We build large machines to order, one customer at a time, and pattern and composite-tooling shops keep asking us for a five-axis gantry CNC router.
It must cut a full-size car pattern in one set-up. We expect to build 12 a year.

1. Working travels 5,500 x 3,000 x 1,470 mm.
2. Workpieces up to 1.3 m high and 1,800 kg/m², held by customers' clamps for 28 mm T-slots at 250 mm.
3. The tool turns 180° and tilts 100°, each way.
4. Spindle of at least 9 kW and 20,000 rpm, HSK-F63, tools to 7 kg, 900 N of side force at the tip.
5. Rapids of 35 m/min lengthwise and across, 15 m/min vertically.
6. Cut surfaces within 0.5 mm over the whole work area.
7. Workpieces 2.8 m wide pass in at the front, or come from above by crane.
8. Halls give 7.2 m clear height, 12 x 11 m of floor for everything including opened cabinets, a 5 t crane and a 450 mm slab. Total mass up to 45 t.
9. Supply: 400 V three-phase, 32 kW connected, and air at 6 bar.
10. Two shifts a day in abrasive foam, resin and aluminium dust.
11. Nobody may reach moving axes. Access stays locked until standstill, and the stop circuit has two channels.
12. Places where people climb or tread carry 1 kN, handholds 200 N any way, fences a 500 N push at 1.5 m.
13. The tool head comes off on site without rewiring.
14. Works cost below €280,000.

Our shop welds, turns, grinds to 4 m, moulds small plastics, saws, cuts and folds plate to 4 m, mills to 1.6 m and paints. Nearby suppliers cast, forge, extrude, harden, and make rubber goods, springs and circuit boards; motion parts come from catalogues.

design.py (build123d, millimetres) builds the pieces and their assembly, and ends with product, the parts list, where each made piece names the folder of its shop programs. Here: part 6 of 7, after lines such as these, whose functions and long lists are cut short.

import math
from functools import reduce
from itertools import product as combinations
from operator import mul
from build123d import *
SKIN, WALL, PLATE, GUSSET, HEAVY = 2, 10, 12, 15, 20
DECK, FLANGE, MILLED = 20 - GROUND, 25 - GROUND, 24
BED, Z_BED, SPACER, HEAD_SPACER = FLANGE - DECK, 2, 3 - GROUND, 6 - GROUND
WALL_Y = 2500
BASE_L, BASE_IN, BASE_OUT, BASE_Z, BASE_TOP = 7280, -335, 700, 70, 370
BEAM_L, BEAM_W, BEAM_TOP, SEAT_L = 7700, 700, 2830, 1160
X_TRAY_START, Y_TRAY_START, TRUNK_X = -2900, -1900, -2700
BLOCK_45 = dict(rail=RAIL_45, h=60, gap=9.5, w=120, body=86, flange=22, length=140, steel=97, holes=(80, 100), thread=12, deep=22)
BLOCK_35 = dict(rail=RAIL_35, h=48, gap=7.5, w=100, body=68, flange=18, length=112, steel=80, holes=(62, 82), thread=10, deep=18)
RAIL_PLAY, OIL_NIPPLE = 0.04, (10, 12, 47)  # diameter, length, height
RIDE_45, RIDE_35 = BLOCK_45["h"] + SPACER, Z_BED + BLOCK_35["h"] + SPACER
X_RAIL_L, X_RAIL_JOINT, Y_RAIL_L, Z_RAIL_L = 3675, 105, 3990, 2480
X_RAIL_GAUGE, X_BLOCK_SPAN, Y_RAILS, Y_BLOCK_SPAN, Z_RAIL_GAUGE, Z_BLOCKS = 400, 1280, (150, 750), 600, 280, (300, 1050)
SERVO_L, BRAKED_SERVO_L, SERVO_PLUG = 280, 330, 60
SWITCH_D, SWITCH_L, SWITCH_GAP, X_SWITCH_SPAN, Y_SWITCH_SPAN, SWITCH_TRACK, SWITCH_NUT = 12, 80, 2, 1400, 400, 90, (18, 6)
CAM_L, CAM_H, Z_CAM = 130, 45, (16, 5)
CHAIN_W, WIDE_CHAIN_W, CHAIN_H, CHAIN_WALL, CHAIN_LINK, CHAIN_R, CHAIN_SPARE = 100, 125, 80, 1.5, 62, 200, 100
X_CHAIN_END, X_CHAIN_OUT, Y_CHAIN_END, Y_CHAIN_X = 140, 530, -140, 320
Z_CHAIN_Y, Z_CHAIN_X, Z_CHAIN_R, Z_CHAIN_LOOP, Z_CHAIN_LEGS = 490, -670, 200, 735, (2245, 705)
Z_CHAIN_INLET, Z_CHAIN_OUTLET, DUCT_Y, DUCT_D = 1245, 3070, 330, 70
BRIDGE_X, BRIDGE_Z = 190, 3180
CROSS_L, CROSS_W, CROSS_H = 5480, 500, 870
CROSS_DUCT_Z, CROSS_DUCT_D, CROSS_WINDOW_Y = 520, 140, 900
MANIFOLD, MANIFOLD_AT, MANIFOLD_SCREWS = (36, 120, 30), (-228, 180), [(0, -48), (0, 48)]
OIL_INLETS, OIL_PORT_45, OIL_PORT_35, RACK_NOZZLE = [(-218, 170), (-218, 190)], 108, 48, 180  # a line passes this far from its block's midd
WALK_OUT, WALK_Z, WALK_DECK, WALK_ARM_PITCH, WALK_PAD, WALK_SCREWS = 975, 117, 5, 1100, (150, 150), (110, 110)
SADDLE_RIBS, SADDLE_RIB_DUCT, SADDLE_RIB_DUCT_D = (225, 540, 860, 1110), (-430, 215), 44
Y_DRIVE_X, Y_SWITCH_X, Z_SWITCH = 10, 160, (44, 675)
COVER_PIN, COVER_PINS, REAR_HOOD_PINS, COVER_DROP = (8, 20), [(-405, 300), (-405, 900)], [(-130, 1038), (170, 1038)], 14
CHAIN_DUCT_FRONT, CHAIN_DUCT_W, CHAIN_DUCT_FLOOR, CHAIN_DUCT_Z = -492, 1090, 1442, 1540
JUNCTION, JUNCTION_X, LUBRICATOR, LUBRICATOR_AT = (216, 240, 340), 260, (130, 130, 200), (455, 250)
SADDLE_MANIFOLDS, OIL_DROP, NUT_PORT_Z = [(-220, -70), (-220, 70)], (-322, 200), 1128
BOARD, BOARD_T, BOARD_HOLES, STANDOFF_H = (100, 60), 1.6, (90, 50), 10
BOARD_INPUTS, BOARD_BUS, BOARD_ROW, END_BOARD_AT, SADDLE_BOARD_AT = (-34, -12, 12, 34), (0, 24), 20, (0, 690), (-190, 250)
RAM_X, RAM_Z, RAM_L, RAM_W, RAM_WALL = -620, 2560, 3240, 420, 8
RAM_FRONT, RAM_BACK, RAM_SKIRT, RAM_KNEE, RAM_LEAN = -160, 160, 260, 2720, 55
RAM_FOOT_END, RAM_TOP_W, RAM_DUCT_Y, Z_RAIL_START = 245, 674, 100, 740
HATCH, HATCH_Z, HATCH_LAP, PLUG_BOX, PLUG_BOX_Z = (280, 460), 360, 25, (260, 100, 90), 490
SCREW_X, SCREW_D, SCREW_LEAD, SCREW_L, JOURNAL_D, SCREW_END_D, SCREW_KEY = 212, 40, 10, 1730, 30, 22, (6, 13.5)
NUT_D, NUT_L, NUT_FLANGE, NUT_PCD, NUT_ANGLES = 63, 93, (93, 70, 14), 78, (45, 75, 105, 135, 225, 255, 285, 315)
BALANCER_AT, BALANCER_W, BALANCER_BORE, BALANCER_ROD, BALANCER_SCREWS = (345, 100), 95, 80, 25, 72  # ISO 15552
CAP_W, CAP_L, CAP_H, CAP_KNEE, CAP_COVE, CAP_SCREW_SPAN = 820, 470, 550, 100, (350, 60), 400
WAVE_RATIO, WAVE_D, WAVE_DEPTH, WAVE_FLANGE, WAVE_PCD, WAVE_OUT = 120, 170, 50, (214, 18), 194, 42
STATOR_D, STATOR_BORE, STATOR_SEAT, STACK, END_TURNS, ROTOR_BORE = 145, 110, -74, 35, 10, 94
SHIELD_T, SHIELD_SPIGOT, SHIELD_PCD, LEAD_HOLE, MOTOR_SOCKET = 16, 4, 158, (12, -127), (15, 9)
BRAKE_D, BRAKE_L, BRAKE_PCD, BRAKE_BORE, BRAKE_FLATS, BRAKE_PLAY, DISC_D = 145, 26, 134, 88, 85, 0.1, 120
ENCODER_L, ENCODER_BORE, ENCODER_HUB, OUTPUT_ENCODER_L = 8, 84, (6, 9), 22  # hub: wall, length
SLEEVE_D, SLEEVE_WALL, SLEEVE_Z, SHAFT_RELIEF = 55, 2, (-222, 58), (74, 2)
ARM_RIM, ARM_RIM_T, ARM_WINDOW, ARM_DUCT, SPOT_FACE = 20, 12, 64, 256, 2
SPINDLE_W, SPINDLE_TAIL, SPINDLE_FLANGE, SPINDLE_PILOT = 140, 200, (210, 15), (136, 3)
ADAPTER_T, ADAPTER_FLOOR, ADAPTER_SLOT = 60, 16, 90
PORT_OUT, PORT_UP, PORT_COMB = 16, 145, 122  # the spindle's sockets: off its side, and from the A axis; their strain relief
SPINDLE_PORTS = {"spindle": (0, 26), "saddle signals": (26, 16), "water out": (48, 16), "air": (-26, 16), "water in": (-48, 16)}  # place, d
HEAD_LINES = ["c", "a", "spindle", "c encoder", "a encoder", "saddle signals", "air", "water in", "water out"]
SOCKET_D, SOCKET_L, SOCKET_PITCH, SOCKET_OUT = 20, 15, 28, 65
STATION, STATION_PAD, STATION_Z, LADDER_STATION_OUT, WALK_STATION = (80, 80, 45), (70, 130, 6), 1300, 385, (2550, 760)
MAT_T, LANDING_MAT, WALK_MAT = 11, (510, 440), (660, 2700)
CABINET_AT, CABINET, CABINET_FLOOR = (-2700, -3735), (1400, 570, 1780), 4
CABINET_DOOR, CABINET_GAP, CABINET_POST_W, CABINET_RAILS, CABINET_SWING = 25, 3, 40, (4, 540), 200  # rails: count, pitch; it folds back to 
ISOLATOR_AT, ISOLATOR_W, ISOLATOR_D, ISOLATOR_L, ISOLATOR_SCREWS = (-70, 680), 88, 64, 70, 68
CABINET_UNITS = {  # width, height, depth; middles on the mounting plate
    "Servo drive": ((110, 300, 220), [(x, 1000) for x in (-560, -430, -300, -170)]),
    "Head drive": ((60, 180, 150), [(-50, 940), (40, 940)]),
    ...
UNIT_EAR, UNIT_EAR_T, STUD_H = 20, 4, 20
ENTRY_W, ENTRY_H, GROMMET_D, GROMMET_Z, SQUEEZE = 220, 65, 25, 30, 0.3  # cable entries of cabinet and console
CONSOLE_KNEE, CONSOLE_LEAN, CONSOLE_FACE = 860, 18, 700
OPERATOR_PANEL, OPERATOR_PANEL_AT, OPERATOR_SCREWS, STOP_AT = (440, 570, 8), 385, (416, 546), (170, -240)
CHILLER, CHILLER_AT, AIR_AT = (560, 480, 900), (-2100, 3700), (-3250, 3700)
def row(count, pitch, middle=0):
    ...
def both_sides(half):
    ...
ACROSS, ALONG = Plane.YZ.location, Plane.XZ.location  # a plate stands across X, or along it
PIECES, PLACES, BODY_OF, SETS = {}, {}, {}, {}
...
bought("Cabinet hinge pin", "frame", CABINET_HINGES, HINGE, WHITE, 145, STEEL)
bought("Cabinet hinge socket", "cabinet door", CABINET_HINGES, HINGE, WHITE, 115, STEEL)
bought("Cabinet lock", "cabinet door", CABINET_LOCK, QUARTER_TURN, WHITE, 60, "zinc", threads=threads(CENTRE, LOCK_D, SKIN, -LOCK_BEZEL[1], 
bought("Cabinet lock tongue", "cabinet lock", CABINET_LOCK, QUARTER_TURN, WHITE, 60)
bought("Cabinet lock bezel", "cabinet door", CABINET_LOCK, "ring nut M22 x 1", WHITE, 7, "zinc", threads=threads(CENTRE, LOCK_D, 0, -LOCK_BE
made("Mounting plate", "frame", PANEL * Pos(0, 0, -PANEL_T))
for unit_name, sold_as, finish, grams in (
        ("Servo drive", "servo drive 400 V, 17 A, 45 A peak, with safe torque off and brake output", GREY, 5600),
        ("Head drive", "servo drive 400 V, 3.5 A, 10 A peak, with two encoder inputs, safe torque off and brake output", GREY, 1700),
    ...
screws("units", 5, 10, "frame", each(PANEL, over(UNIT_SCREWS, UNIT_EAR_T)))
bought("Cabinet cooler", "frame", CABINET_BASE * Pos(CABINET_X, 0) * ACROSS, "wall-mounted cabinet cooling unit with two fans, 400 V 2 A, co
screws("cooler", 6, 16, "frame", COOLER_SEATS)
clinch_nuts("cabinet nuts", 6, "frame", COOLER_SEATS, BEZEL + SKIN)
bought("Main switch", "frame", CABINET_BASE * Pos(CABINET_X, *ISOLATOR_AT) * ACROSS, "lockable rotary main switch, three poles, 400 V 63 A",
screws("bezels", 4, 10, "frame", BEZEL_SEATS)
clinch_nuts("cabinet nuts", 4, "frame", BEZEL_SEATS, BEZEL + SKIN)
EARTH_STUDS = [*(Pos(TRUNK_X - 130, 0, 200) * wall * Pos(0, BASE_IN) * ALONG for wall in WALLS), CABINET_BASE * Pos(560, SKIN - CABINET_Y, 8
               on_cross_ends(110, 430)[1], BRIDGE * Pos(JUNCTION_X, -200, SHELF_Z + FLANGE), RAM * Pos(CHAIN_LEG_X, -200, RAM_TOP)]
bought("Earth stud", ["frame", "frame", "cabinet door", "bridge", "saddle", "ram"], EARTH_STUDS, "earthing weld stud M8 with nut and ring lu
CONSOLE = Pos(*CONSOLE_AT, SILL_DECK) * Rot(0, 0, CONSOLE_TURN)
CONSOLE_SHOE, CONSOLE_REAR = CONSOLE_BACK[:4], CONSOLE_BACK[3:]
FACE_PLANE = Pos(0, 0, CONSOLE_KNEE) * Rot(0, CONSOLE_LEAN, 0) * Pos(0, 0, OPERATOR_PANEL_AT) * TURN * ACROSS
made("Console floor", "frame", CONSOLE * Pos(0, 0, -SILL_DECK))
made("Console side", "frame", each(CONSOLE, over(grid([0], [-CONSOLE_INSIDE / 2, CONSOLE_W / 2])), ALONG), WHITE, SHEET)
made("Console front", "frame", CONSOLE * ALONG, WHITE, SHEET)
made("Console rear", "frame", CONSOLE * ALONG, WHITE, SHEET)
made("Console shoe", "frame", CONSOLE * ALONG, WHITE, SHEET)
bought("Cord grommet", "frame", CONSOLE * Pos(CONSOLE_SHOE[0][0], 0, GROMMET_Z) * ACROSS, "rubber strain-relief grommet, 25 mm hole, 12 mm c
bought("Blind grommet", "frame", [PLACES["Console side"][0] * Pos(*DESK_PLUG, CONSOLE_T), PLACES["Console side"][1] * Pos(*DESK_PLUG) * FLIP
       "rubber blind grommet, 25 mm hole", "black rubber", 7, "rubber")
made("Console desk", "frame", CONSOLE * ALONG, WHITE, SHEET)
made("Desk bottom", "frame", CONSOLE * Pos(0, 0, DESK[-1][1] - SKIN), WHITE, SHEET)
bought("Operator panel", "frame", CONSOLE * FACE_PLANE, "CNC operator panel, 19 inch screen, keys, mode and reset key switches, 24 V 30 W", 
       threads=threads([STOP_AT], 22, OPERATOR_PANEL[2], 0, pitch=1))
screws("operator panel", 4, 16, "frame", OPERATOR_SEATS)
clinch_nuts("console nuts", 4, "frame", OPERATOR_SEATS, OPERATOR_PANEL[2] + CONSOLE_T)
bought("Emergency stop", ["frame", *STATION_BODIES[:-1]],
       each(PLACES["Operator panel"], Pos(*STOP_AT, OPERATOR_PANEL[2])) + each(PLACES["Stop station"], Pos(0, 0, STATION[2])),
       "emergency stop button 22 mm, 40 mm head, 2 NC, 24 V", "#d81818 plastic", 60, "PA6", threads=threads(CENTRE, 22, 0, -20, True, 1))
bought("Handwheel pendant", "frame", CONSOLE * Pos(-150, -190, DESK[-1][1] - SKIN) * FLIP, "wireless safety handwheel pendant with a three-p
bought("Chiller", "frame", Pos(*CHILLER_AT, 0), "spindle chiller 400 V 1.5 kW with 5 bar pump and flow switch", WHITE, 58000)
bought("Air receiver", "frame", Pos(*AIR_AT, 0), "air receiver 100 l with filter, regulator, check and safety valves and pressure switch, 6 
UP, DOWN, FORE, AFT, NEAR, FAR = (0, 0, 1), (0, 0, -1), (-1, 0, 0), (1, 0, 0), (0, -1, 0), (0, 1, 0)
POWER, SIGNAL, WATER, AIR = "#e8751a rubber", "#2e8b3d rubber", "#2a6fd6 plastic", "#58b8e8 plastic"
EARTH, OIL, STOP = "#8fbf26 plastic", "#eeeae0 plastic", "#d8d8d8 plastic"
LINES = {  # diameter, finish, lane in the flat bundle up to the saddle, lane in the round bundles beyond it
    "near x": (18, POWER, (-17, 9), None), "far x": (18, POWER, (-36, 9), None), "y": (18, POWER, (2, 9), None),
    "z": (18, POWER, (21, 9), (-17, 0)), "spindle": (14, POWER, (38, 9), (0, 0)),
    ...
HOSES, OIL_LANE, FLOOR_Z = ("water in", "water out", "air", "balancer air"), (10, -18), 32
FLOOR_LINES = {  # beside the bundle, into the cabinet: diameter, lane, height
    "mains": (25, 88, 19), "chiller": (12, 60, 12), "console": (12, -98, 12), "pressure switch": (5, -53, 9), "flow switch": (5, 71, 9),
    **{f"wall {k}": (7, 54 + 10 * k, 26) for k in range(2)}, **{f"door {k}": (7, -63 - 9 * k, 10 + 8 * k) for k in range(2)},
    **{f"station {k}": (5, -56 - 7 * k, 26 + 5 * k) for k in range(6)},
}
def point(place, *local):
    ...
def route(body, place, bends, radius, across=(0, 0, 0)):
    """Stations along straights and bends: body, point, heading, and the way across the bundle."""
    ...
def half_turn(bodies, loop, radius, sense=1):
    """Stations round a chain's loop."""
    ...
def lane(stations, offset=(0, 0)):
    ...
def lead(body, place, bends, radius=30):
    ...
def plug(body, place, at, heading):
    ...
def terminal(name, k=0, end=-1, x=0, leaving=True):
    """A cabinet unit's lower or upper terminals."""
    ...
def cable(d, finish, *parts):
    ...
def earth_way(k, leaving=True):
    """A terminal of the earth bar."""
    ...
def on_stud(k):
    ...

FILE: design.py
def machine_cables():
    chain_y, tray_z, riser_y = WALL_Y + X_CHAIN_OUT, X_LOOP.position.Z - CHAIN_R, WALL_Y + BASE_OUT + 56
    inside, shelf = CABINET_AT[1] + 60, SHELF_Z + FLANGE
    floor = route("frame", Pos(TRUNK_X, 0), [(0, inside, 300), (0, inside, FLOOR_Z), (0, riser_y, FLOOR_Z), (0, riser_y, 300)], 100, FORE)
    wall = route("frame", Pos(TRUNK_X, 0), [(0, riser_y, 1500), (0, riser_y, tray_z + 110), (0, chain_y, tray_z + 110), (400, chain_y, tray_z + 110),
                                            (1000, chain_y, tray_z), (BRIDGE_X + X_CHAIN_END - TRUNK_X, chain_y, tray_z)], 100, FORE)
    under_sole = SOLE_Z - BRIDGE_Z - CHAIN_H / 2
    wall += half_turn(("frame", "bridge"), X_LOOP, CHAIN_R)
    wall += route("bridge", BRIDGE, [(X_CHAIN_END, chain_y, under_sole), (0, chain_y, under_sole), (0, chain_y, 300)], 100, NEAR)
    hood = route("bridge", BRIDGE, [(0, chain_y, 400), (0, chain_y, CROSS_DUCT_Z), (0, CROSS_L / 2 - 200, CROSS_DUCT_Z)], 100, NEAR)
    window, y_tray_z = CROSS_L / 4 + CROSS_WINDOW_Y, SHELF_Z - CHAIN_DROP + CHAIN_H / 2
    beam = route("bridge", BRIDGE * Pos(0, window, CROSS_DUCT_Z), [(0, 150), (0, 0), (Y_CHAIN_X, 0), (Y_CHAIN_X, -110)], 100, DOWN)
    beam += route("bridge", BRIDGE * Pos(Y_CHAIN_X, 0, y_tray_z), [(0, window - 600), (0, Y_CHAIN_END)], 0, FORE)
    beam += half_turn(("bridge", "saddle"), Y_LOOP, CHAIN_R)
    beam += route("saddle", BRIDGE * Pos(Y_CHAIN_X, 0, SHELF_Z), [(0, Y_CHAIN_END, -CHAIN_H / 2), (0, 0, -CHAIN_H / 2), (0, 0, FLANGE)], 64, FORE)

    def to_cap(side):
        y = (-1, 1)[side]
        mouth, rise = (CHAIN_DUCT_FRONT + PLATE + CHAIN_BRACKET_X + WALL) / 2, CHAIN_DUCT_Z - Z_CHAIN_INLET
        return (route("saddle", BRIDGE * Pos(0, 0, Z_CHAIN_INLET), [
                    (JUNCTION_X, y * JUNCTION[1] / 2), (JUNCTION_X, y * DUCT_Y), (100, y * DUCT_Y), (100 - rise, y * DUCT_Y, rise), (mouth, y * DUCT_Y, rise),
                    (mouth, y * Z_CHAIN_Y, rise), (mouth, y * Z_CHAIN_Y, rise - 100)], 76, AFT),
                route("ram", RAM * Pos(CHAIN_LEG_X, 0, RAM_L + CAP_INLET_Z), [(0, y * Z_CHAIN_Y, -200), (0, y * Z_CHAIN_Y), (0, y * (CAP_W / 2 - 30))], 76, FORE))

    def hanging(side, offset):
        saddle, cap = to_cap(side)
        loop = [(body, at, heading, Vector(FAR).cross(heading) * -1) for body, at, heading, _ in half_turn(("saddle", "ram"), Z_LOOPS[side], Z_CHAIN_R, -1)]
        return lane(saddle + loop + cap, offset)

    def down_ram(side, offset):
        y, top = (-1, 1)[side], RAM_L + CAP_INLET_Z
        return lane(route("ram", RAM, [(CHAIN_LEG_X, y * 350, top), (CHAIN_LEG_X, y * 280, top), (0, y * RAM_DUCT_Y, top), (0, y * RAM_DUCT_Y, 900)], 76, FORE), offset)

    duct, reach, sleeve_end = NECK_TOP - ARM_DUCT, ARM_Y + 250, SLEEVE_Z[0] - WAVE_OUT
    through_c = route("ram", NECK, [(0, 0, sleeve_end - 40), (0, 0, sleeve_end - 10)], 0, AFT)
    through_c += route("head", NECK, [(0, 0, 0), (0, 0, duct), (0, ARM_Y + 25, duct)], 52, AFT)
    through_a = route("head", NECK, [(0, ARM_Y + 100, duct), (0, reach, duct), (0, reach, NECK_TOP), (0, reach - 60, NECK_TOP)], 52, AFT)

    def plug_box(name, side):
        """A line's socket on the box's top, or under it."""
        x = row(len(HEAD_LINES), -SOCKET_PITCH)[HEAD_LINES.index(name)]
        return plug("ram", PLACES["Plug box"][0], (x, side * (PLUG_BOX[1] / 2 + SOCKET_L), SOCKET_OUT), NEAR)

    def to_spindle(name):
        """Out of the A joint's sleeve, through the adapter's slot and the strain relief to its socket."""
        (x, _), (d, _, _, (u, v)), y = SPINDLE_PORTS[name], LINES[name], -SPINDLE_W / 2 - PORT_OUT
        u, _, v = point(SPINDLE.inverse(), *(SPINDLE.position + Vector(u, 0, -v)))
        return lead("wrist", SPINDLE, [(u, y - ADAPTER_T, v), (u, y, v), *[(x, y, 10 - PORT_COMB)] * bool(x), (x, y, -PORT_UP)], 3.1 * d)

    sources = {"near x": terminal("Servo drive", 0), "far x": terminal("Servo drive", 1), "y": terminal("Servo drive", 2), "z": terminal("Servo drive", 3),
               "spindle": terminal("Spindle inverter"), "c": terminal("Head drive", 0, x=-12), "a": terminal("Head drive", 1, x=-12),
               "c encoder": terminal("Head drive", 0, x=12), "a encoder": terminal("Head drive", 1, x=12),
               "saddle signals": terminal("CNC control", x=-80), "bridge signals": terminal("CNC control", x=-50), "earth": earth_way(0), "bridge earth": earth_way(1),
               "bridge stop": terminal("Safety relay", x=-30) + lead("frame", PANEL, [(375, 1220, 130), (375, 700, 130)])}
    sources = {name: start + lane(floor, LINES[name][2]) for name, start in sources.items()}
    sources |= {"water in": plug("frame", Pos(*CHILLER_AT), (-CHILLER[0] / 2, -60, 700), FORE), "air": plug("frame", Pos(*AIR_AT), (25, 0, 1040), AFT),
                "water out": plug("frame", Pos(*CHILLER_AT), (-CHILLER[0] / 2, 60, 700), FORE), "balancer air": plug("frame", Pos(*AIR_AT), (200, 0, 800), AFT)}
    near_servo, far_servo, y_servo = (plug(body, place, (SERVO_PLUG, 0, SERVO_L), DOWN) for body, place in zip(CARRIERS, PLACES["Servo case"]))
    boards = PLACES["Sensor board"]

    def on_board(k, x, y=-BOARD_ROW):
        return plug(CARRIERS[k], boards[k], (x, y, BOARD_T), DOWN)

    cables = []
    for name, start in sources.items():
        d, finish, flat, _ = LINES[name]
        ends = {"far x": plug("bridge", CARRIAGES[1], (SERVO_PLUG / 2, 470, 670), (0.3, -1, 0)) + far_servo,
                "near x": lane(hood, flat) + lead("bridge", BRIDGE * Pos(0, 0, CROSS_DUCT_Z), [
                    (0, 2000), (0, -CROSS_L / 2 - 20), (-SERVO_PLUG, -WALL_Y - X_DRIVE[1]), (-SERVO_PLUG, -WALL_Y - X_DRIVE[1], -150)], 70) + near_servo,
                "bridge earth": on_stud(3),
                "bridge stop": lane(hood + beam[:3], flat) + lead("bridge", BRIDGE * Pos(CROSS_W / 2 + 30, window + 40), [
                    (-80, 0, CROSS_DUCT_Z + 40), (0, 0, CROSS_DUCT_Z + 40), (0, 0, WALK_STATION[1]), (0, WALK_STATION[0] - window - 40 - STATION[0] / 2, WALK_STATION[1])], 24),
                "bridge signals": plug("bridge", boards[1], (BOARD_BUS[1], BOARD_ROW, 120), DOWN) + on_board(1, BOARD_BUS[1], BOARD_ROW)}
        cables.append(cable(d, finish, start, lane(wall, flat), ends.get(name) or lane(hood + beam, flat)))

    # From the junction box to the Y motor, the ram and the head
    box_top = BRIDGE * Pos(JUNCTION_X, 0, shelf + JUNCTION[2])
    cables.append(cable(18, POWER, lead("saddle", box_top, [(0, 0), (0, 0, 240), (Y_DRIVE_X - JUNCTION_X, -SERVO_PLUG, 240),
                                                            (Y_DRIVE_X - JUNCTION_X, -SERVO_PLUG, 175)], 60), y_servo))
    for name, (d, finish, _, offset) in LINES.items():
        if offset is None:
            continue
        side = 0 if finish in (POWER, EARTH) or name == "near balancer" else 1
        if name == "earth":
            end = on_stud(5)
        elif name == "z":
            end = plug("ram", PLACES["Braked servo case"][0], (SERVO_PLUG + 14, 0, BRAKED_SERVO_L - 20), FORE)
        elif "balancer" in name:
            port = BALANCER_Z + BALANCER_L - 18
            end = lead("ram", RAM, [
                (90, AIR_DROPS[side][1], RAM_TOP + 70), (*AIR_DROPS[side], RAM_TOP + 70), (*AIR_DROPS[side], port),
                (BALANCER_AT[0] - BALANCER_W / 2, AIR_DROPS[side][1], port)], 55)
        else:
            end = down_ram(side, offset) + plug_box(name, 1)
            motor, encoder = WAVE_D / 2 + MOTOR_SOCKET[1], ENCODER_SEAT - ENCODER_L - OUTPUT_ENCODER_L - MOTOR_SOCKET[1]
            cables.append(cable(d, finish, plug_box(name, -1), {
                "c": lead("ram", C_JOINT, [(0, 150, -250), (0, 150, LEAD_HOLE[1]), (0, motor, LEAD_HOLE[1])], 35),
                "c encoder": plug("ram", C_JOINT, (0, DISC_D / 2, encoder), UP),
                "a": lane(through_c, offset) + lead("head", A_JOINT, [(0, 170, LEAD_HOLE[1]), (0, motor, LEAD_HOLE[1])]),
                "a encoder": lane(through_c, offset) + lead("head", A_JOINT, [(0, 160, encoder - 35), (0, DISC_D / 2, encoder - 35), (0, DISC_D / 2, encoder)], 24),
            }.get(name) or lane(through_c + through_a, offset) + to_spindle(name)))
        cables.append(cable(d, finish, hanging(side, offset), end))

    # In each head joint: the stator's three phases to their socket, and the leads of brake and motor encoder to the output encoder's
    for body, joint in zip(STATORS, JOINTS):
        coil, rim, inlet = (STATOR_BORE + STATOR_D) / 4, BRAKE_D / 2, ENCODER_SEAT - ENCODER_L - OUTPUT_ENCODER_L + 4
        for x in row(3, 3):
            cables.append(cable(2, POWER, lead(body, joint, [(x, coil, STATOR_SEAT - STACK - END_TURNS), (x, coil, LEAD_HOLE[1]), (x, WAVE_D / 2 - 10, LEAD_HOLE[1])], 7)))
        for angle, z in ((-10, ENCODER_SEAT + BRAKE_L / 2), (10, ENCODER_SEAT - ENCODER_L / 2)):
            cables.append(cable(3, SIGNAL, lead(body, joint * Rot(0, 0, angle), [(0, rim, z), (0, rim + 15, z), (0, rim + 15, inlet), (0, rim, inlet)], 10)))

    # Limit switches to their boards, and the boards' bus: the near X switches take its outer lines, the far ones its inner lines
    for k, carriage in enumerate(CARRIAGES):
        for x, v in X_SWITCHES:
            u, top = math.copysign(136, x), SWITCH_Z + SWITCH_L + BEAM_TOP - SOLE_Z
            board = point(carriage.inverse() * boards[k], 0, -BOARD_ROW, BOARD_T)
            socket = math.copysign(BOARD_INPUTS[3 - k], x)
            cables.append(cable(5, SIGNAL, lead("bridge", carriage, [(x, v, top), (x, v, 110), (3 * u, 25, 110), (1.5 * u, 25, 110), (u, 320, 110), (u, 320, board.Z - 90),
                                                                     (socket, 320, board.Z), (socket, board.Y, board.Z)], 20)))
    for k, (x, y) in enumerate(Y_SWITCHES):
        cables.append(cable(5, SIGNAL, lead("saddle", BRIDGE, [(x, y, CROSS_H + SWITCH_Z + SWITCH_L), (x, y, shelf + 70), (125, y, shelf + 90),
                                                               (125, 230, shelf + 90), (-60, 230, shelf + 90)], 15), on_board(2, BOARD_INPUTS[2 + k])))
    for k, (y, _) in enumerate(Z_SWITCHES):
        x, duct_y = RAM_AT[0] + RAM_BACK + Z_CAM[1] + SWITCH_GAP + SWITCH_L, math.copysign(DUCT_Y - 20, y)
        riser = (SADDLE_RIB_DUCT[0] - 12, math.copysign(SADDLE_RIB_DUCT[1], y))
        cables.append(cable(5, SIGNAL, lead("saddle", BRIDGE, [(x, y, Z_SWITCH[1]), (x + 40, y, Z_SWITCH[1]), (*riser, Z_SWITCH[1]), (*riser, Z_CHAIN_INLET - 25),
                                                               (riser[0] - 25, duct_y, Z_CHAIN_INLET - 25), (-320, duct_y, Z_CHAIN_INLET - 25),
                                                               (-290, 230, shelf + 150)], 20), on_board(2, BOARD_INPUTS[k])))
    cables.append(cable(8, SIGNAL, lead("saddle", BRIDGE * Pos(0, 0, shelf + 140), [(JUNCTION_X, JUNCTION[1] / 2), (JUNCTION_X, 270), (-60, 270)]), on_board(2, 0, BOARD_ROW)))
    duct_z, board_z, board_y = CROSS_DUCT_Z + 30, END_BOARD_AT[1] + BOARD_ROW, CROSS_L / 2 + WALL + STANDOFF_H + BOARD_T
    cables.append(cable(8, SIGNAL, lead("bridge", BRIDGE, [(0, y, z) for y, z in both_sides(
        [(board_y, board_z), (board_y + 60, board_z), (board_y + 60, duct_z)])])))

    # The saddle's earth, the lubricator's lead, and its main line back along the Y chain to the far manifold
    on_shelf, side = BRIDGE * Pos(0, 0, shelf), -JUNCTION[1] / 2
    cables.append(cable(7, EARTH, plug("saddle", on_shelf, (JUNCTION_X, side, 130), NEAR), on_stud(4)))
    cables.append(cable(6, SIGNAL, lead("saddle", on_shelf * Pos(0, 0, 20), [
        (320, -side), (320, LUBRICATOR_AT[1] - 20), (LUBRICATOR_AT[0] - LUBRICATOR[0] / 2, LUBRICATOR_AT[1] - 20)], 20)))
    (x, z), end = OIL_INLETS[1], CROSS_L / 2 + WALL
    inlet = lead("bridge", BRIDGE, [(x, end, z), (x, end - 100, z), (0, end - 100, CROSS_DUCT_Z), (0, end - 200, CROSS_DUCT_Z)])
    return cables + [cable(6, OIL, inlet, lane(beam, OIL_LANE))]


def oil_lines():
    """From the lubricator through the four manifolds to every block, the three racks and the ball nut."""
    def line(body, place, bends, d=4):
        return cable(d, OIL, lead(body, place, bends, 3.6 * d))

    (x, z), end, shelf = OIL_INLETS[0], CROSS_L / 2 + WALL, SHELF_Z + FLANGE
    lines = [line("bridge", BRIDGE, [(x, end, z), (x, end - 130, z), (0, end - 130, 400), (0, 130 - end, 400), (x, 130 - end, z), (x, -end, z)], 6)]
    (x, y), half = SADDLE_MANIFOLDS[1], MANIFOLD[1] / 2
    lines += [line("saddle", BRIDGE * Pos(0, 0, shelf + MANIFOLD[2] / 2), bends, 6) for bends in (
        [(LUBRICATOR_AT[0] - LUBRICATOR[0] / 2, LUBRICATOR_AT[1], 8), (-115, LUBRICATOR_AT[1], 8), (-115, -170, 8), (x, -170, 8), (x, -y - half, 8)],
        [(x, half - y), (x, y - half)], [(x, y + half), (x, 160), (200, 160), (200, JUNCTION[1] / 2)])]

    # X: flat along the crossbeam's end into the drive hood, down into the carriage, through its ribs and its sole to the blocks' outer ends
    face, level = end - WALL_Y + 2.5, (FLANGE + CARRIAGE_DECK_Z) / 2
    for carriage, sense, nozzle in zip(CARRIAGES, (1, -1), reversed(X_NOZZLES)):
        ways = [[(None, math.copysign(8, v)), (u, math.copysign(8, v)), (u, v)] for u, v in X_OIL_PORTS] + [[nozzle]]
        for k, way in enumerate(ways):
            drop, z = sense * (145 - 8 * k), row(5, 16, BRIDGE_Z + MANIFOLD_AT[1] - SOLE_Z)[k]
            (last, across), port = way[-1], OIL_NIPPLE[2] - RIDE_45
            nipple = math.copysign((X_BLOCK_SPAN + BLOCK_45["length"]) / 2 + OIL_NIPPLE[1], last)
            ending = [(last, across, port), (nipple, across, port)] if len(way) > 1 else [(last, across, -2)]
            lines.append(line("bridge", carriage, [
                (-sense * (MANIFOLD_AT[0] + MANIFOLD[0] / 2), face, z), (drop, face, z), (drop, face, 370), (drop, face + 15, 330), (drop, face + 15, level),
                *((u or drop, v, level) for u, v in way), *ending]))

    # Y: down the saddle plate's back. Z: through the plate and the shoes to the blocks' side ports
    high, port, gate = shelf + 70, SHOE_X - SPACER - 23, (Z_RAIL_GAUGE / 2 + SHOE_SCREWS[-2][0], SHOE_SCREWS[-2][1])
    last = ([(-280, 0, high), (-280, 0, NUT_PORT_Z), (RAM_AT[0] + SCREW_X + NUT_FLANGE[1] / 2, 0, NUT_PORT_Z)], [(*Y_NOZZLE, high), (*Y_NOZZLE, SHELF_Z - 2)])
    for sense, fifth in zip((-1, 1), last):
        ways = [fifth]
        for z, shift in zip(Z_BLOCKS, (-3, 3)):
            through, hole, z = gate[1] + shift, Z_RAIL_GAUGE / 2 + OIL_PORT_35, z + OIL_PORT_35
            ways.append([(-275, 150, high + shift), (-295, gate[0], through), (-385, gate[0], through), (*SADDLE_RIB_DUCT, through), (*SADDLE_RIB_DUCT, z),
                         (-520, hole, z), (port, hole, z), (port, (Z_RAIL_GAUGE + BLOCK_35["body"]) / 2 - 1, z)])
        for z, shift in zip(Y_RAILS, (-3, 5)):
            down = (OIL_DROP[0], OIL_DROP[1] + shift)
            ways.append([(down[0], 130, high), (*down, high), (*down, z), (down[0], (Y_BLOCK_SPAN - BLOCK_45["length"]) / 2 - OIL_NIPPLE[1], z)])
        for outlet, way in zip(row(5, 16, y), ways):
            lines.append(line("saddle", BRIDGE, [(u, sense * v, w) for u, v, w in [(x, outlet, shelf + MANIFOLD[2]), (x, outlet, high), *way]]))
    return lines


def cabinet_cables():
    def jumper(d, start, end):
        (_, a, leave), (_, b, arrive) = start[0], end[0]
        if leave[2] * arrive[2] > 0:
            return cable(d, "black rubber", start, end)
        z = max(a[2] * leave[2], b[2] * leave[2]) * leave[2] + 5 * d * leave[2]
        return cable(d, "black rubber", lead("frame", Pos(), [a, (*a[:2], z), (*b[:2], z), b], 3.2 * d))

    def feed(name, k=0, x=0):
        return terminal(name, k, 1, x, False)

    def bus_port(name, k, x, z):
        size, middles = CABINET_UNITS[name]
        return [(middles[k][0] + x, middles[k][1] + z, depth) for depth in (size[2], 260)]

    axis_drives = [*(("Servo drive", k) for k in range(4)), *(("Head drive", k) for k in range(2))]

    # Mains, its branches and the DC link
    (y, z), back = ISOLATOR_AT, CABINET_X - ISOLATOR_L
    breaker = point(CABINET_BASE.inverse(), *terminal("Main breaker")[0][1])
    cables = [cable(22, "black rubber", lead("frame", CABINET_BASE, [(back, y, z + 16), (breaker.X, y, z + 16), (breaker.X, y, 1270), (breaker.X, breaker.Y, 1270), breaker], 80)),
              jumper(14, terminal("Main breaker", end=1), feed("Line filter")),
              jumper(14, terminal("Line filter"), terminal("Contactor", 0, leaving=False)),
              jumper(14, terminal("Contactor", 0, 1), feed("Contactor", 1)),
              jumper(14, terminal("Contactor", 1), terminal("Drive breakers", x=-120, leaving=False)),
              *(jumper(10, terminal("Drive breakers", x=(-80, -40, 0, 40, 80, 120)[k]), feed(*drive)) for k, drive in enumerate(axis_drives)),
              jumper(12, terminal("Drive breakers", x=160), feed("Spindle inverter")),
              jumper(14, terminal("Line filter", end=1, x=30), feed("Service breakers")),
              cable(8, "black rubber", terminal("Service breakers", x=-5), plug("frame", CABINET_BASE, (CABINET_X, 100, COOLER_PORTS[0] + 110), AFT)),
              jumper(8, terminal("Service breakers", x=20), terminal("Control supply", x=20, leaving=False)),
              *(jumper(6, terminal(*a, 1, 22), feed(*b, -22)) for a, b in zip(axis_drives, axis_drives[1:])),
              *(jumper(8, terminal("Servo drive", k, x=-40), feed("Braking resistor", k)) for k in range(3)),
              jumper(8, terminal("Spindle inverter", x=60), feed("Braking resistor", 3))]

    # 24 V and the stop circuit; from drive to drive run the control's bus, both channels of safe torque off, and 24 V for logic and brakes
    cables += [jumper(5, terminal("Safety relay", end=1, x=-12), feed("Contactor", 1, 25)),
               jumper(5, terminal("Safety relay", end=1), feed("Contactor", 0, -25)),
               jumper(8, terminal("Control supply", end=1), feed("Circuit protector", x=-20)),
               jumper(6, terminal("Circuit protector", end=1), feed("Safety relay", x=20)),
               jumper(6, terminal("Circuit protector"), feed("CNC control", x=-90)),
               jumper(8, terminal("Safety relay", x=30), feed("CNC control", x=-40))]
    for source, port, finish in (("CNC control", 0, SIGNAL), ("Safety relay", -20, STOP), ("Circuit protector", 10, "black rubber")):
        chain = [(source, 0), ("Spindle inverter", 0), *reversed(axis_drives)]
        cables += [cable(7, finish, lead("frame", PANEL, bus_port(*a, -12, port) + bus_port(*b, 12, port)[::-1], 24)) for a, b in zip(chain, chain[1:])]

    # Earth: the mains cable's core to the bar, and a slack lead to the cabinet's door
    cables += [cable(7, EARTH, lead("frame", CABINET_BASE, [(back, y + 22, z), (560, y + 22, z), (560, y + 22, 850)]), earth_way(7, False)),
               cable(7, EARTH, earth_way(5), plug("frame", CABINET_BASE, (480, -120, 500), NEAR), on_stud(2))]

    # Along the floor and in through the entry frame
    def floor_line(name, bends, rise, *end, finish="black rubber"):
        d, x, height = FLOOR_LINES[name]
        foot = (TRUNK_X + x, CABINET_AT[1] + y)
        return cable(d, finish, lead("frame", Pos(), [*bends, (foot[0], bends[-1][1], height), (*foot, height), (*foot, rise)], 80), *end)

    def drop(name, start):
        return [start, (TRUNK_X + FLOOR_LINES[name][1], start[1], start[2])]

    behind = CABINET_AT[1] + CABINET_Y + 95
    cables += [floor_line("mains", [(TRUNK_X + 380, behind, FLOOR_LINES["mains"][2])], 600, plug("frame", CABINET_BASE, (back, y, z - 16), AFT)),
               floor_line("chiller", drop("chiller", (CHILLER_AT[0] - CHILLER[0] / 2, CHILLER_AT[1], 200)), 1150, terminal("Service breakers", x=-30, leaving=False)),
               floor_line("pressure switch", drop("pressure switch", (AIR_AT[0] + 25, AIR_AT[1], 1000)), 500, terminal("CNC control", x=-20, leaving=False)),
               floor_line("flow switch", drop("flow switch", (CHILLER_AT[0] - CHILLER[0] / 2, CHILLER_AT[1] - 60, 200)), 500, terminal("CNC control", x=10, leaving=False)),
               cable(16, AIR, lead("frame", Pos(*AIR_AT), [(0, 500, 10), (0, 280, 10), (0, 280, 1040), (0, 25, 1040)], 80))]  # shop air
    for k in range(2):
        stud = [tuple(point(EARTH_STUDS[k], 0, 0, out)) for out in (STUD_H, 120)]
        cables.append(floor_line(f"wall {k}", [stud[0], *drop(f"wall {k}", stud[1])], 400, earth_way(2 + k, False), finish=EARTH))
    for k, switch in enumerate(PLACES["Door switch"]):
        (u, v, w), height = switch.position, FLOOR_LINES[f"door {k}"][2]
        cables.append(floor_line(f"door {k}", [(u, v, w), (u, v, height), (u + 200, v, height), (u + 200, -1800, height)], 1150, terminal("Safety relay", x=7 * k - 12, leaving=False)))

    # Stop stations: from the ladder's foot, and from behind the linings over the base beams, along the floor to the safety relay
    for k, station in enumerate(STATIONS[2:]):
        (u, v, w), height = station.position, FLOOR_LINES[f"station {k}"][2]
        bay, outside = v + math.copysign(100, v), math.copysign(-behind, v)
        start = [(u, v, w), (u, bay, w), (u, bay, BASE_TOP + 5), (u, outside, BASE_TOP + 5), (u, outside, height)] if k else [
            (u + 25, v, w - STATION[1] / 2), (u + 25, v, height), (u + 25, outside, height)]
        cables.append(floor_line(f"station {k}", start, 1150, terminal("Safety relay", x=5 * k, leaving=False), finish=STOP))
    cables += [cable(4, STOP, lead(body, station, [(0, 0, WALL), (0, 0, STATION[2] - 20)])) for body, station in zip(STATION_BODIES, PLACES["Stop station"])]
    (u, v, w), (mat_x, mat_y, mat_z) = STATIONS[2].position, point(PLACES["Landing mat"][0], 0, -LANDING_MAT[1] / 2, MAT_T / 2)
    cables.append(cable(4, STOP, lead("frame", Pos(), [(mat_x, mat_y, mat_z), (mat_x, v, mat_z), (u + 25, v, mat_z), (u + 25, v, w + STATION[1] / 2)], 13)))
    (end, high), back = WALK_STATION, BRIDGE * Pos(CROSS_W / 2 + 30, 0)
    low, mat = high - STATION[1] / 2, WALK_TOP + WALK_DECK + MAT_T
    cables += [cable(4, STOP, lead("bridge", back, [(0, side * end, mat), (0, side * end, low)])) for side in (-1, 1)]
    cables.append(cable(7, STOP, lead("bridge", back, [(-12, u, w) for u, w in both_sides([(end - 28, low), (end - 28, mat + 100)])])))
    console = floor_line("console", [(SILL.position.X, behind, FLOOR_LINES["console"][2])], 1150, terminal("Safety relay", x=-21, leaving=False))
    console["through"][:0] = lead("frame", CONSOLE * ALONG, [point(ALONG.inverse() * FACE_PLANE, 0, 0, -45), point(ALONG.inverse() * FACE_PLANE, 0, 0, -100),
                                                             (75, CONSOLE_KNEE), (75, GROMMET_Z), (CONSOLE_SHOE[0][0] + 60, GROMMET_Z)], 40)
    stop = lead("frame", PLACES["Emergency stop"][0], [(0, 0, -20), (0, 0, -85), (0, 60, -85), (0, 60, -45 - OPERATOR_PANEL[2])], 20)
    return cables + [console, cable(5, "black rubber", stop)]


def all_cables():
    return machine_cables() + cabinet_cables() + oil_lines()


# ================================================================ Joins and order of assembly
JOINS, BOXES = [], {}


def copies(name, shape):
    """The placed copies of a piece; their boxes tell which plates meet."""
    box = shape.bounding_box()
    for k, place in enumerate(PLACES[name], 1):
        ends = [tuple(point(place, *corner)) for corner in combinations(*zip(box.min, box.max))]
        BOXES[f"{name}-{k}"] = [(min(values), max(values)) for values in zip(*ends)]
    return [place * shape for place in PLACES[name]]


def meet(a, b):
    laps = sorted(min(p[1], q[1]) - max(p[0], q[0]) for p, q in zip(BOXES[a], BOXES[b]))
    return laps[0] > -0.05 and laps[1] > 1


def share(key, k=0, count=1):
    size = len(SETS[key]) // count
    return SETS[key][k * size:(k + 1) * size]


def heading(copy, *local):
    name, _, number = copy.rpartition("-")
    place = PLACES[name][int(number) - 1]
    return tuple(round(v, 6) for v in point(place, *local) - place.position)


def put(what, way=UP, travel=300):
    return {"put": SETS[what] if isinstance(what, str) else what, "from": list(way), "travel": travel}


def slip(what, *moves):
    """Straight moves, from its place outward."""
    return {"put": SETS[what] if isinstance(what, str) else what, "path": [list(move) for move in moves]}


def fasten(key, k=0, count=1, aside=0, lift=None):
    """Screws go in along their axes; with aside, they first come in from the side."""
    ways = {}
    for copy in share(key, k, count):
        length = lift or int(copy.rpartition("-")[0].rpartition("x")[2]) + 2
        ways.setdefault((heading(copy, 0, 0, length), heading(copy, aside, 0, 0)), []).append(copy)
    return [slip(names, *(moves if aside else moves[:1])) for moves, names in ways.items()]


def weld(what, way, *partners, k=0, count=1, travel=300):
    """Steps that put plates on and weld them (MAG; TIG on thin sheet) to the partners that they meet."""
    new, *others = (share(key, k, count) if isinstance(key, str) else key for key in (what, *partners))
    butts = [[a, b, "weld"] for i, a in enumerate(new) for b in new[:i] if meet(a, b)]
    JOINS.extend(butts + [[a, b, "weld"] for a in new for other in others for b in other if meet(a, b)])
    ways = [tuple(way(copy)) if callable(way) else way for copy in new]
    return [put([copy], w, travel) for copy, w in zip(new, ways)] if butts else [
        put([copy for copy, w in zip(new, ways) if w == same], same, travel) for same in dict.fromkeys(ways)]


def on_axes(names, travel):
    """Steps that bring copies in along their own axes."""
    ways = [heading(copy, 0, 0, 1) for copy in names]
    return [put([copy for copy, way in zip(names, ways) if way == same], same, travel) for same in dict.fromkeys(ways)]


def clinch(key, *hosts, k=0, count=1):
    """Steps that press nuts or dowels into the piece that they meet."""
    names = share(key, k, count)
    JOINS.extend([copy, host, "press"] for copy in names for name in hosts for host in SETS[name] if meet(copy, host))
    return on_axes(names, 30)


def bed(key, under_it, on_it):
    """Steps that spread epoxy on a weldment and set a seat or a rail into it."""
    JOINS.extend([layer, host, "glue"] for layer in SETS[key] for host in SETS[under_it] if meet(layer, host))
    join(key, on_it, "glue")
    return [step for layer, copy in zip(SETS[key], SETS[on_it]) for step in ({"put": [layer], "in_place": "poured"}, *on_axes([copy], 300))]


def earth(k, plate):
    return weld([SETS["Earth stud"][k]], own(0, 0, 1), plate, travel=30)


def weldment(k, count, *plan):
    return [step for entry in plan for step in weld(*entry, k=k, count=count)]


def own(*local):
    return lambda copy: heading(copy, *local)


def built(name, steps, *moves):
    """A group that is built aside and then brought in; from above, if no moves are given."""
    return [{"group": name, "steps": steps}, slip([f"@{name}"], *(moves or [(0, 0, 500)]))]


def join(a, b, how):
    JOINS.extend([first, second, how] for first, second in zip(SETS[a], SETS[b]))


def wall_order(k):
    side, out = ("near", "far")[k], (NEAR, FAR)[k]
    soles, decks = (share(f"Base end {plate}", k, 2) + share(f"Base middle {plate}", k, 2) for plate in ("sole", "deck"))
    base = weldment(k, 2, (soles[::-1], UP), ("Base rib", UP, soles), ("Base web", UP, soles, "Base rib"), (decks, UP, "Base web"), ("Lug gusset", UP, soles, "Base web"),
                    ("Apron bracket", UP, "Base web"))
    if k:
        base += weld("Cable riser", out, "Base web")
    order = [*built(f"{side} base beam", base + earth(k, "Base web")), *fasten("anchors", k, 2)]
    for n in range(4 * k, 4 * k + 4):
        column = weldment(n, 8, ("Column foot", UP), ("Column side", UP, "Column foot"), ("Column back", UP, "Column foot", "Column side"),
                          ("Column lower rib", out, "Column side", "Column back"), ("Column upper rib", UP, "Column side", "Column back"),
                          ("Column toe", out, "Column foot", "Column side"), ("Column neck", out, "Column side"), ("Column slope", own(0, 0, -1), "Column side"),
                          ("Column head", UP, "Column side", "Column back", "Column neck"), ("Column gusset", own(1, 0, 0), "Column side", "Column head"))
        if n == 0:
            column += weld(share("Ladder boss", 1, 2), out, ["Column slope-1"]) + weld(["Station pad-3"], AFT, "Column side")
        order += built(f"column {n + 1}", column)
    beam = weldment(k, 2, ("Beam top", UP), ("Beam stringer", DOWN, "Beam top"), ("Beam rib", DOWN, "Beam top", "Beam stringer"),
                    ("Beam web", DOWN, "Beam top", "Beam rib"), ("Beam floor", DOWN, "Beam web"),
                    ("Beam end", own(0, 0, 1), "Beam top", "Beam web", "Beam floor"), ("Beam seat", DOWN, "Beam floor"), ("Jack tab", out, "Beam seat"),
                    (SETS["Rack seat"][3 * k:3 * k + 3], UP, "Beam top"), ("X stop", UP, "Beam top"),
                    (share("Limit cam", k, 3), UP, "Beam top"), (SETS["Wall cable tray"] if k else share("Ladder boss", 0, 2), out, "Beam web"))
    if k:
        beam += clinch("wall tray nuts", "Wall cable tray")
    return order + built(f"{side} side beam", beam)

def drive_order(k):
    def unit(*names):
        return [share(name, k, 3)[0] for name in names]

    steps = [put(unit("Mesh plate")), put(unit("Gearbox case", "Gearbox output", "Gearbox input")), *fasten("gearboxes", k, 3),
             put(unit("Pinion"), DOWN, 60), put(unit("Pinion washer"), DOWN, 30), *fasten("pinions", k, 3),
             put(unit("Servo case", "Servo rotor")), *fasten("servos", k, 3)]
    return [*built(f"{DRIVE_NAMES[k]} drive", steps, heading(*unit("Mesh plate"), 0, 8, 0), (0, 0, 700)),
            put(share("Mesh washer", k, 3), UP, 20), *fasten("mesh plates", k, 3)]

def bridge_order():
    order = []
    for k, side in enumerate(("near", "far")):
        blocks = sorted(share("Guide block 45", k, 3), key=BOXES.get)
        order += [put(blocks[2:], FORE, BEAM_L / 2 + 1100), put(blocks[:2], FORE, BEAM_L / 2), put(share("Block spacer 45", k, 3))]
        sides = share("Carriage inner side", k, 2) + share("Carriage outer side", k, 2)
        carriage = weldment(k, 2, ("Carriage sole", UP), ("Carriage rib", UP, "Carriage sole"), (sides, UP, "Carriage sole", "Carriage rib"),
                            ("Carriage box face", own(1, 0, 0), "Carriage rib"), ("Carriage deck", UP, sides),
                            ("Carriage end", own(0, 0, 1), "Carriage sole", "Carriage deck", sides), ("Carriage box lid", UP, "Carriage rib", "Carriage box face"),
                            ("Striker", DOWN, "Carriage sole"), ("Carriage skirt", DOWN, "Carriage sole"))
        nuts = [slip([nut], (0, 0, 30), heading(nut, math.copysign(200, x), 0, 0)) for nut, (x, _) in zip(share("Sensor lock nut", k, 4), X_SWITCHES)]
        order += [*built(f"{side} carriage", [*carriage, put(share("Limit switch", k, 3), DOWN, 80), *nuts]), *fasten("carriages", k, 2, lift=300)]
    floor, roof = share("Crossbeam chord", 0, 2), share("Crossbeam chord", 1, 2)
    beam = weldment(0, 1, ("Crossbeam front", UP), (floor, AFT, "Crossbeam front"), ("Crossbeam rib", AFT, "Crossbeam front", floor),
                    (roof, UP, "Crossbeam front", "Crossbeam rib"), ("Crossbeam back", AFT, "Crossbeam chord"),
                    ("Crossbeam end", UP, "Crossbeam front", "Crossbeam back", "Crossbeam chord"), ("Crossbeam foot", DOWN, "Crossbeam front", "Crossbeam back", floor),
                    ("Bellows ledge", FORE, "Crossbeam front"), ("Y stop", FORE, "Crossbeam front"), (SETS["Rack seat"][6:], UP, roof),
                    (share("Limit cam", 2, 3), UP, roof), ("Bridge cable tray", AFT, "Crossbeam back"), (SETS["Station pad"][:2], AFT, "Crossbeam back"))
    beam += earth(3, "Crossbeam end") + clinch("bridge tray nuts", "Bridge cable tray")
    blocks = share("Guide block 45", 2, 3)
    return [*order, *built("crossbeam", beam), *fasten("crossbeam"), *clinch("crossbeam dowels", "Carriage deck"),
            *bed("Y rail bed", "Crossbeam front", "Y rail seat"), *clinch("y datum pins", "Y rail seat"), put("Y rail", FORE), *fasten("y rails"),
            *(put([rack]) for rack in SETS["Rack"][6:]), *fasten("racks", 3, 4),
            slip(blocks[:2], (0, Y_RAIL_L / 2, 0), (-300, 0, 0)), slip(blocks[2:], (0, -Y_RAIL_L / 2, 0), (-300, 0, 0)),
            put(share("Block spacer 45", 2, 3), FORE), *drive_order(0), *drive_order(1)]


def ram_order():
    """Ram and saddle go together on the bench, and are hung on the crossbeam as one."""
    ram = weldment(0, 1, ("Ram back", UP), ("Ram side", FORE, "Ram back"), ("Ram front", FORE, "Ram side"), ("Ram foot", DOWN, "Ram back", "Ram side", "Ram front"),
                   ("Ram top", UP, "Ram back", "Ram side"), ("Ram cam", AFT, "Ram back"))
    saddle = weldment(0, 1, ("Saddle plate", UP), ("Saddle web", FORE, "Saddle plate"), ("Saddle shoe", FORE, "Saddle web"),
                      ("Saddle rib", own(0, 1, 0), "Saddle plate", "Saddle web", "Saddle shoe"),
                      ("Saddle shelf", AFT, "Saddle plate"), ("Saddle cheek", UP, "Saddle plate", "Saddle shelf"))
    saddle += earth(4, "Saddle shelf") + clinch("cover pins", "Saddle cheek")
    ram += earth(5, "Ram top")
    screw = [put(SETS["Ball screw"] + SETS["Ball nut"]), put("Nut bracket", DOWN), *fasten("ball nut")]
    blocks = SETS["Guide block 35"]
    nuts = [slip([nut], (20, 0, 0), (0, side * 400, 0)) for nut, side in zip(share("Sensor lock nut", 3, 4), (-1, 1))]
    steps = [*ram, *bed("Z rail bed", "Ram back", "Z rail"), *fasten("z rails"),
             slip(blocks[1::2], (0, 0, -1100), (300, 0, 0)), slip(blocks[::2], (0, 0, -400), (300, 0, 0)),
             put("Ram stop", AFT), *fasten("ram stops"), slip(share("Ram buffer", 0, 2), (0, 0, 20), (200, 0, 0)), slip(share("Ram buffer", 1, 2), (0, 0, -20), (200, 0, 0)),
             put("Thrust housing"), put(SETS["Thrust bearing outer"] + SETS["Thrust bearing inner"]), put("Thrust cap"), *fasten("thrust"),
             *built("ball screw", screw, (0, 0, -150), (400, 0, 0)), put("Lock nut"), slip("Screw support", (0, 0, -50), (300, 0, 0)), *fasten("support"),
             put("Coupling"), put("Motor stool leg"), put("Motor stool"), *fasten("motor stool"),
             put(SETS["Braked servo case"] + SETS["Braked servo rotor"]), *fasten("z servo"), put("Block spacer 35", AFT), put("Nut spacer", AFT),
             *built("saddle", saddle + [put("z switches", FORE, 80), *nuts], (500, 0, 0)),
             *fasten("shoes"), *fasten("nut bracket")]
    for barrel, rod in zip(SETS["Balancer barrel"], SETS["Balancer rod"]):
        steps.append(put([barrel, rod], DOWN, BALANCER_L + 300))
    yoke = weldment(0, 1, ("Balancer yoke", UP), ("Chain bracket", UP, "Balancer yoke"))
    steps += [put("Balancer foot", AFT), *fasten("balancer foot"), *fasten("balancers"), *built("yoke", yoke, (0, 0, 120), (900, 0, 0)), *fasten("yoke"), put("Rod nut", UP, 40)]
    return [*built("ram and saddle", steps, (-900, 0, 0)), *fasten("saddle"), put(share("Limit switch", 2, 3), UP, 200),
            put(share("Sensor lock nut", 2, 4), UP, 30), *drive_order(2)]


def joint_order(k):
    def unit(*names):
        return [SETS[name][k] for name in names]

    front, back = (heading(SETS["Joint housing"][k], 0, 0, way) for way in (1, -1))
    rotor = [put(unit("Reducer case", "Reducer output", "Reducer input")), put(unit("Rotor shaft"), back, 60), *fasten("rotor shafts", k, 2, lift=130),
             put(unit("Motor rotor"), back, 130)]
    steps = [put(unit("Joint housing")), put(unit("Motor stator"), back, 80), *built(f"{JOINT_ROTORS[k]} and reducer", rotor, Vector(front) * 260),
             *fasten("reducers", k, 2), put(unit("Rotor bearing outer", "Rotor bearing inner"), back, 80), put(unit("End shield"), back, 80), *fasten("shields", k, 2),
             put(unit("Brake magnet", "Brake disc"), back, 60), put(unit("Encoder reader", "Encoder ring"), back, 40), *fasten("encoder rings", k, 2),
             put(unit("Output encoder case", "Output encoder scale"), back, 40), *fasten("brakes", k, 2), *on_axes(unit("Motor socket"), 30),
             *clinch("output dowels", "Reducer output", k=k, count=2)]
    if k == 0:
        steps.append(put("Head spacer", back, 250))
    return [*built(f"{'CA'[k]} joint", steps, Vector(front) * 260), *fasten("joints", k, 2, lift=250)]


def head_order():
    inward, outward = (heading("Joint housing-2", 0, 0, way) for way in (1, -1))
    return [*joint_order(0), *built("neck", [put("Neck"), put(["Cable sleeve-1"], UP, 40)], (0, 0, -300)), *fasten("neck", lift=120),
            *clinch("neck dowels", "Neck"), put("Arm", outward), *fasten("arm", lift=250), *joint_order(1),
            *built("adapter", [put("Spindle adapter"), put(["Cable sleeve-2"], outward, 40)], Vector(inward) * 300), *fasten("adapter", lift=250),
            *fasten("encoder scales"), put("Neck lid", DOWN, 60), *fasten("neck lid"), put(SETS["Spindle case"] + SETS["Spindle shaft"], inward), *fasten("spindle", lift=250),
            put("Arm cover", outward), *fasten("arm cover"), *built("tool", [put("Tool holder"), put("Cutter", DOWN, 80)], (0, 0, -60)),
            slip("Plug box", (-60, 0, 0), (0, 0, -100), (-400, 0, 0)), *fasten("plug box"), put("Ram hatch", FORE), *fasten("hatch")]


def cover_order():
    order = [put("Junction box"), put("Lubricator"), *fasten("saddle units")]
    for k, board in enumerate(SETS["Sensor board"]):
        order += [put(share("Board standoff", k, 3), heading(board, 0, 0, 1), 20), put([board], heading(board, 0, 0, 1), 40), *fasten("boards", k, 3)]
    order += [put([copy], heading(copy, 0, 0, 1), 60) for copy in SETS["Oil manifold"]] + fasten("manifolds")
    order += [*on_axes(SETS["Buffer"], 150), *on_axes(SETS["Buffer nut"], 120), slip("Way cover bellows cross", (0, 0, 70), (-700, 0, 0))]
    for k in range(2):
        hood = weldment(k, 2, ("Drive hood foot", UP), ("Drive hood", UP, "Drive hood foot"), ("Drive hood side", UP, "Drive hood", "Drive hood foot"))
        order += built(f"drive hood {k + 1}", hood, (0, 0, 900))
    cover = weldment(0, 1, ("Saddle cover", UP), ("Saddle cover lid", FORE, "Saddle cover"))
    hood = weldment(0, 1, ("Rear hood", UP), ("Rear hood side", UP, "Rear hood"), ("Chain duct", FORE, "Rear hood"), ("Chain duct end", UP, "Chain duct"))
    cap = weldment(0, 1, ("Cap shell", UP), ("Cap face", UP, "Cap shell"), ("Cap wing", UP, "Cap shell"), ("Wing front", UP, "Cap wing", "Cap shell"),
                   ("Wing back", UP, "Cap wing", "Cap shell"), ("Chain hood", UP, "Wing front", "Cap shell"), ("Chain hood end", UP, "Chain hood", "Wing front"))
    order += [*fasten("drive hoods"), *built("saddle cover", cover, (0, 0, COVER_DROP), (-800, 0, 0)), *fasten("saddle cover"), *built("rear hood", hood, (0, 0, 700)),
              *fasten("rear hood"), *built("cap", cap + clinch("cap nuts", "Cap shell"), (0, 0, 700)), *fasten("cap"), put("Cap lid"), *fasten("cap lid"),
              slip("Energy chain tube X", (700, 0, 0), (0, 0, 600)), slip("Energy chain tube Y", (0, -400, 0), (0, 0, 600)),
              put("Energy chain tube Z near", NEAR), put("Energy chain tube Z far", FAR), *fasten("chains", lift=100)]
    for k, root in enumerate(SETS["Bracket root"]):
        out = heading(root, 0, 0, 300)
        bracket = weldment(k, 4, ("Bracket root", UP), ("Bracket cheek", UP, "Bracket root"), ("Bracket tray", UP, "Bracket cheek", "Bracket root"))
        end = weldment(k, 4, ("Bellows end plate", UP), ("End plate lug", UP, "Bellows end plate"))
        order += [*built(f"bracket {k + 1}", bracket, out), *fasten("bracket roots", k, 4), *built(f"end plate {k + 1}", end, out)]
    return order + [*fasten("end plates"), put("Way cover bellows front", UP, 400), put("Way cover bellows rear", UP, 400), *fasten("bellows", aside=80)]


def guard_order():
    deck = weldment(0, 1, ("Walkway edge", UP), ("Walkway arm", FORE, "Walkway edge"), ("Walkway pad", FORE, "Walkway arm"), ("Walkway deck", UP, "Walkway arm"),
                    ("Railing post", UP, "Walkway edge"), ("Railing knee bar", AFT, "Railing post"), ("Railing top", UP, "Railing post"),
                    ("Railing end post", UP, "Walkway arm"), ("Railing return", UP, "Railing end post", "Railing post"), ("Railing mesh", AFT, "Railing post", "Railing top"))
    ladder = weldment(0, 1, (["Ladder stringer-1"], UP), ("Ladder rung", FORE, ["Ladder stringer-1"]), (["Ladder stringer-2"], FORE, "Ladder rung"),
                      ("Ladder leg", DOWN, "Ladder stringer"), ("Landing arm", UP, "Ladder stringer"), ("Ladder stay", FAR, "Ladder stringer"),
                      ("Ladder lug", FAR, "Landing arm", "Ladder stay"), ("Landing", UP, "Landing arm"), ("Handrail tie", NEAR, "Ladder stringer"),
                      ("Handrail", NEAR, "Handrail tie"), ("Handrail post", UP, "Landing arm"), ("Handrail top", UP, "Handrail post", "Handrail"))
    sill = weldment(0, 1, ("Sill front", UP), ("Sill rib", AFT, "Sill front"), ("Sill track", UP, "Sill front", "Sill rib"), ("Sill step", UP, "Sill track"),
                    ("Sill back", AFT, "Sill rib"), ("Sill deck", UP, "Sill step", "Sill back"), ("Sill end", UP, "Sill front", "Sill back", "Sill deck"),
                    ("Sill sole", DOWN, "Sill front", "Sill back"))
    order = [*built("walkway", deck, (300, 0, 0)), *fasten("walkway"), *built("ladder", ladder, (0, -500, 0)), *fasten("ladder")]
    for k, way in enumerate((FAR, NEAR)):
        order += [put(share("Wall lining", k, 2), way), put(share("Chip apron", k, 2), UP, 200)]
    order += [*weld(SETS["Station pad"][3:], own(0, 0, 1), "Wall lining"), *on_axes(SETS["Stop station"] + SETS["Presence sensor"], 100), *fasten("stations"),
              *on_axes(SETS["Emergency stop"][1:], 60), put("Landing mat", UP, 100), put("Walkway mat", UP, 100)]
    sill += [put("Sill foot", DOWN, 60), put("Door rail long"), put("Door rail short"), *fasten("door rails")]
    for block in sorted(SETS["Door block"], key=lambda copy: -abs(sum(BOXES[copy][1]))):
        y, run = sum(BOXES[block][1]) / 2, DOOR_RUNS["middle" in BODY_OF[block]]
        sill.append(slip([block], (0, math.copysign(DOOR_OUT - run - 60, y) - y, 0), (0, 0, 200)))
    sill += [put("Door stop"), *fasten("door stops"), put("Door buffer"), put("Door switch"), *fasten("door switches")]
    for k in range(6):
        leaf = weldment(k, 6, ("Door sole", UP), ("Door stile", UP, "Door sole"), ("Door leaf", FORE, "Door sole", "Door stile"),
                        ("Door top", UP, "Door leaf", "Door stile"))
        side, soles = k // 3, share("Door sole", k, 6)
        if k == 0:
            leaf += weld("Door astragal", AFT, ["Door stile-2"])
        if k % 3 == 0:
            leaf += [*weld(share("Door dog", side, 2), AFT, soles), put(share("Dog pad", side, 2), AFT), put(share("Door tongue", side, 2), DOWN), *fasten("tongues", side, 2)]
        if k % 3 == 1:
            leaf += weld(share("Door catch", side, 2), FORE, soles)
        leaf.append(put(share("Door pane", k, 6), AFT))
        sill += built(f"door {k + 1}", leaf) + fasten("doors", k, 6)
    for k in range(2):
        sill += [*built(f"jamb {k + 1}", weldment(k, 2, ("Jamb sole", UP), ("Door jamb", UP, "Jamb sole"))), *fasten("jambs", k, 2)]
    sill += [put("Door seal", FAR), put("Door bumper", FAR)]
    order += [*fasten("linings"), *fasten("aprons"), *built("sill and doors", sill, (-900, 0, 0))]
    for k in range(4):
        panel = weldment(k, 4, ("Rear guard sole", UP), ("Rear guard post", UP, "Rear guard sole"), ("Rear guard sheet", FORE, "Rear guard sole", "Rear guard post"),
                         ("Rear guard top", UP, "Rear guard sheet", "Rear guard post"))
        order += built(f"rear guard {k + 1}", panel, (900, 0, 0))
    return order


def control_order():
    cabinet = weldment(0, 1, ("Cabinet floor", UP), ("Cabinet shell", UP, "Cabinet floor"), ("Mounting plate", NEAR, "Cabinet shell"),
                       ("Cabinet post", NEAR, "Cabinet shell"), ("Cabinet roof", UP, "Cabinet shell"))
    door = [put("Cabinet front"), *weld("Cabinet door rail", FAR, "Cabinet front"), *earth(2, "Cabinet front"),
            *(put(list(halves), AFT, 60) for halves in zip(SETS["Cabinet hinge pin"], SETS["Cabinet hinge socket"])),
            put(SETS["Cabinet lock"] + SETS["Cabinet lock tongue"], FAR, 60), put("Cabinet lock bezel", NEAR, 30)]
    JOINS.extend([half, f"Cabinet {host}-1", "weld"] for part, host in (("pin", "shell"), ("socket", "front")) for half in SETS[f"Cabinet hinge {part}"])
    cabinet += [*clinch("cabinet nuts", "Cabinet shell"), put("cabinet units", NEAR, 600), *fasten("units"),
                *built("cabinet door", door, (CABINET_POST_W, 0, 0), (0, -300, 0)),
                put("Cabinet cooler", AFT), *fasten("cooler", lift=200), put("Main switch", AFT), put("Cable entry frame", FAR, 30), *fasten("bezels")]
    beside, wraps = heading("Console floor-1", 0, 1, 0), ("Console front", "Console rear", "Console shoe", "Console desk")
    console = [put("Console front"), *clinch("console nuts", "Console front")]
    console += weldment(0, 1, (["Console side-1"], heading("Console floor-1", 0, -1, 0), "Console front"), *((wrap, beside, ["Console side-1"]) for wrap in wraps[1:]),
                        (["Console side-2"], beside, *wraps), ("Desk bottom", DOWN, "Console side"), ("Console floor", DOWN, "Console side"))
    face = heading("Operator panel-1", 0, 0, 1)
    console += [put("Cord grommet", heading("Cord grommet-1", 0, 0, 1), 30), *on_axes(SETS["Blind grommet"], 30), put("Operator panel", face),
                *fasten("operator panel"), put(["Emergency stop-1"], face, 60), put("Handwheel pendant", DOWN, 100)]
    return [*built("cabinet", cabinet), *built("console", console), put("Chiller"), put("Air receiver")]


def whole_order():
    return [put("wall wedges"), put("table wedges"), *(put([duct]) for duct in SETS["Floor duct"]), put(SETS["Table bearer"] + SETS["Table end bearer"]),
            *fasten("bearers"), *clinch("table dowels", "Table bearer", "Table end bearer"), put("Table section"), *fasten("table", lift=250),
            *wall_order(0), *wall_order(1), *fasten("column feet", aside=200, lift=70), *fasten("column pockets", aside=200), *fasten("column wings", lift=300), *fasten("jack screws"),
            *bed("X rail bed", "Beam top", "X rail seat"), *clinch("x datum pins", "X rail seat"),
            *(put([copy]) for copy in SETS["X rail"] + SETS["Rack"][:6]), *fasten("x rails"), *(step for k in range(3) for step in fasten("racks", k, 4)),
            *bridge_order(), *ram_order(), *head_order(), *cover_order(), *guard_order(), *control_order(), put("Car pattern", UP, 100)]


def hinge(name, on, moves, place, way=1, **more):
    return {"name": name, "type": "hinge", "on": on, "moves": moves, "at": list(place.position),
            "axis": [round(v, 6) for v in point(place, 0, 0, way) - place.position], **more}


def slide(name, on, moves, place, axis, low, high, **more):
    return {"name": name, "type": "slide", "on": on, "moves": moves, "at": list(place.position), "axis": list(axis), "range": [low, high], **more}


if __name__ == "__main__":
    assembly = Compound(children=[
        *copies("Way cover bellows front", make_way_cover_bellows_front()),  # Way cover bellows front
        *copies("Way cover bellows rear", make_way_cover_bellows_rear()),  # Way cover bellows rear
        *copies("Way cover bellows cross", make_way_cover_bellows_cross()),  # Way cover bellows cross
        *copies("Energy chain tube X", make_energy_chain_tube_x()),  # Energy chain tube X
        *copies("Energy chain tube Y", make_energy_chain_tube_y()),  # Energy chain tube Y
        *copies("Energy chain tube Z near", make_energy_chain_tube_z_near()),  # Energy chain tube Z near
        *copies("Energy chain tube Z far", make_energy_chain_tube_z_far()),  # Energy chain tube Z far
        *copies("Base end sole", make_base_end_sole()),  # Base end sole
        *copies("Base middle sole", make_base_middle_sole()),  # Base middle sole
        *copies("Base web", make_base_web()),  # Base web
        *copies("Base rib", make_base_rib()),  # Base rib
        *copies("Base end deck", make_base_end_deck()),  # Base end deck
        *copies("Base middle deck", make_base_middle_deck()),  # Base middle deck
        *copies("Lug gusset", make_lug_gusset()),  # Lug gusset
        *copies("Levelling wedge", make_levelling_wedge()),  # Levelling wedge
        *copies("Hex bolt M20x45", make_hex_bolt(20, 45)),  # Hex bolt M20x45
        *copies("Column foot", make_column_foot()),  # Column foot
        *copies("Column side", make_column_side()),  # Column side
        *copies("Column back", make_column_back()),  # Column back
        *copies("Column toe", make_column_toe()),  # Column toe
        *copies("Column slope", make_column_slope()),  # Column slope
        *copies("Column neck", make_column_neck()),  # Column neck
        *copies("Column lower rib", make_column_lower_rib()),  # Column lower rib
        *copies("Column upper rib", make_column_upper_rib()),  # Column upper rib
        *copies("Column head", make_column_head()),  # Column head
        *copies("Column gusset", make_column_gusset()),  # Column gusset
        *copies("Cap screw M20x45", make_cap_screw(20, 45)),  # Cap screw M20x45
        *copies("Beam seat", make_beam_seat()),  # Beam seat
        *copies("Beam floor", make_beam_floor()),  # Beam floor
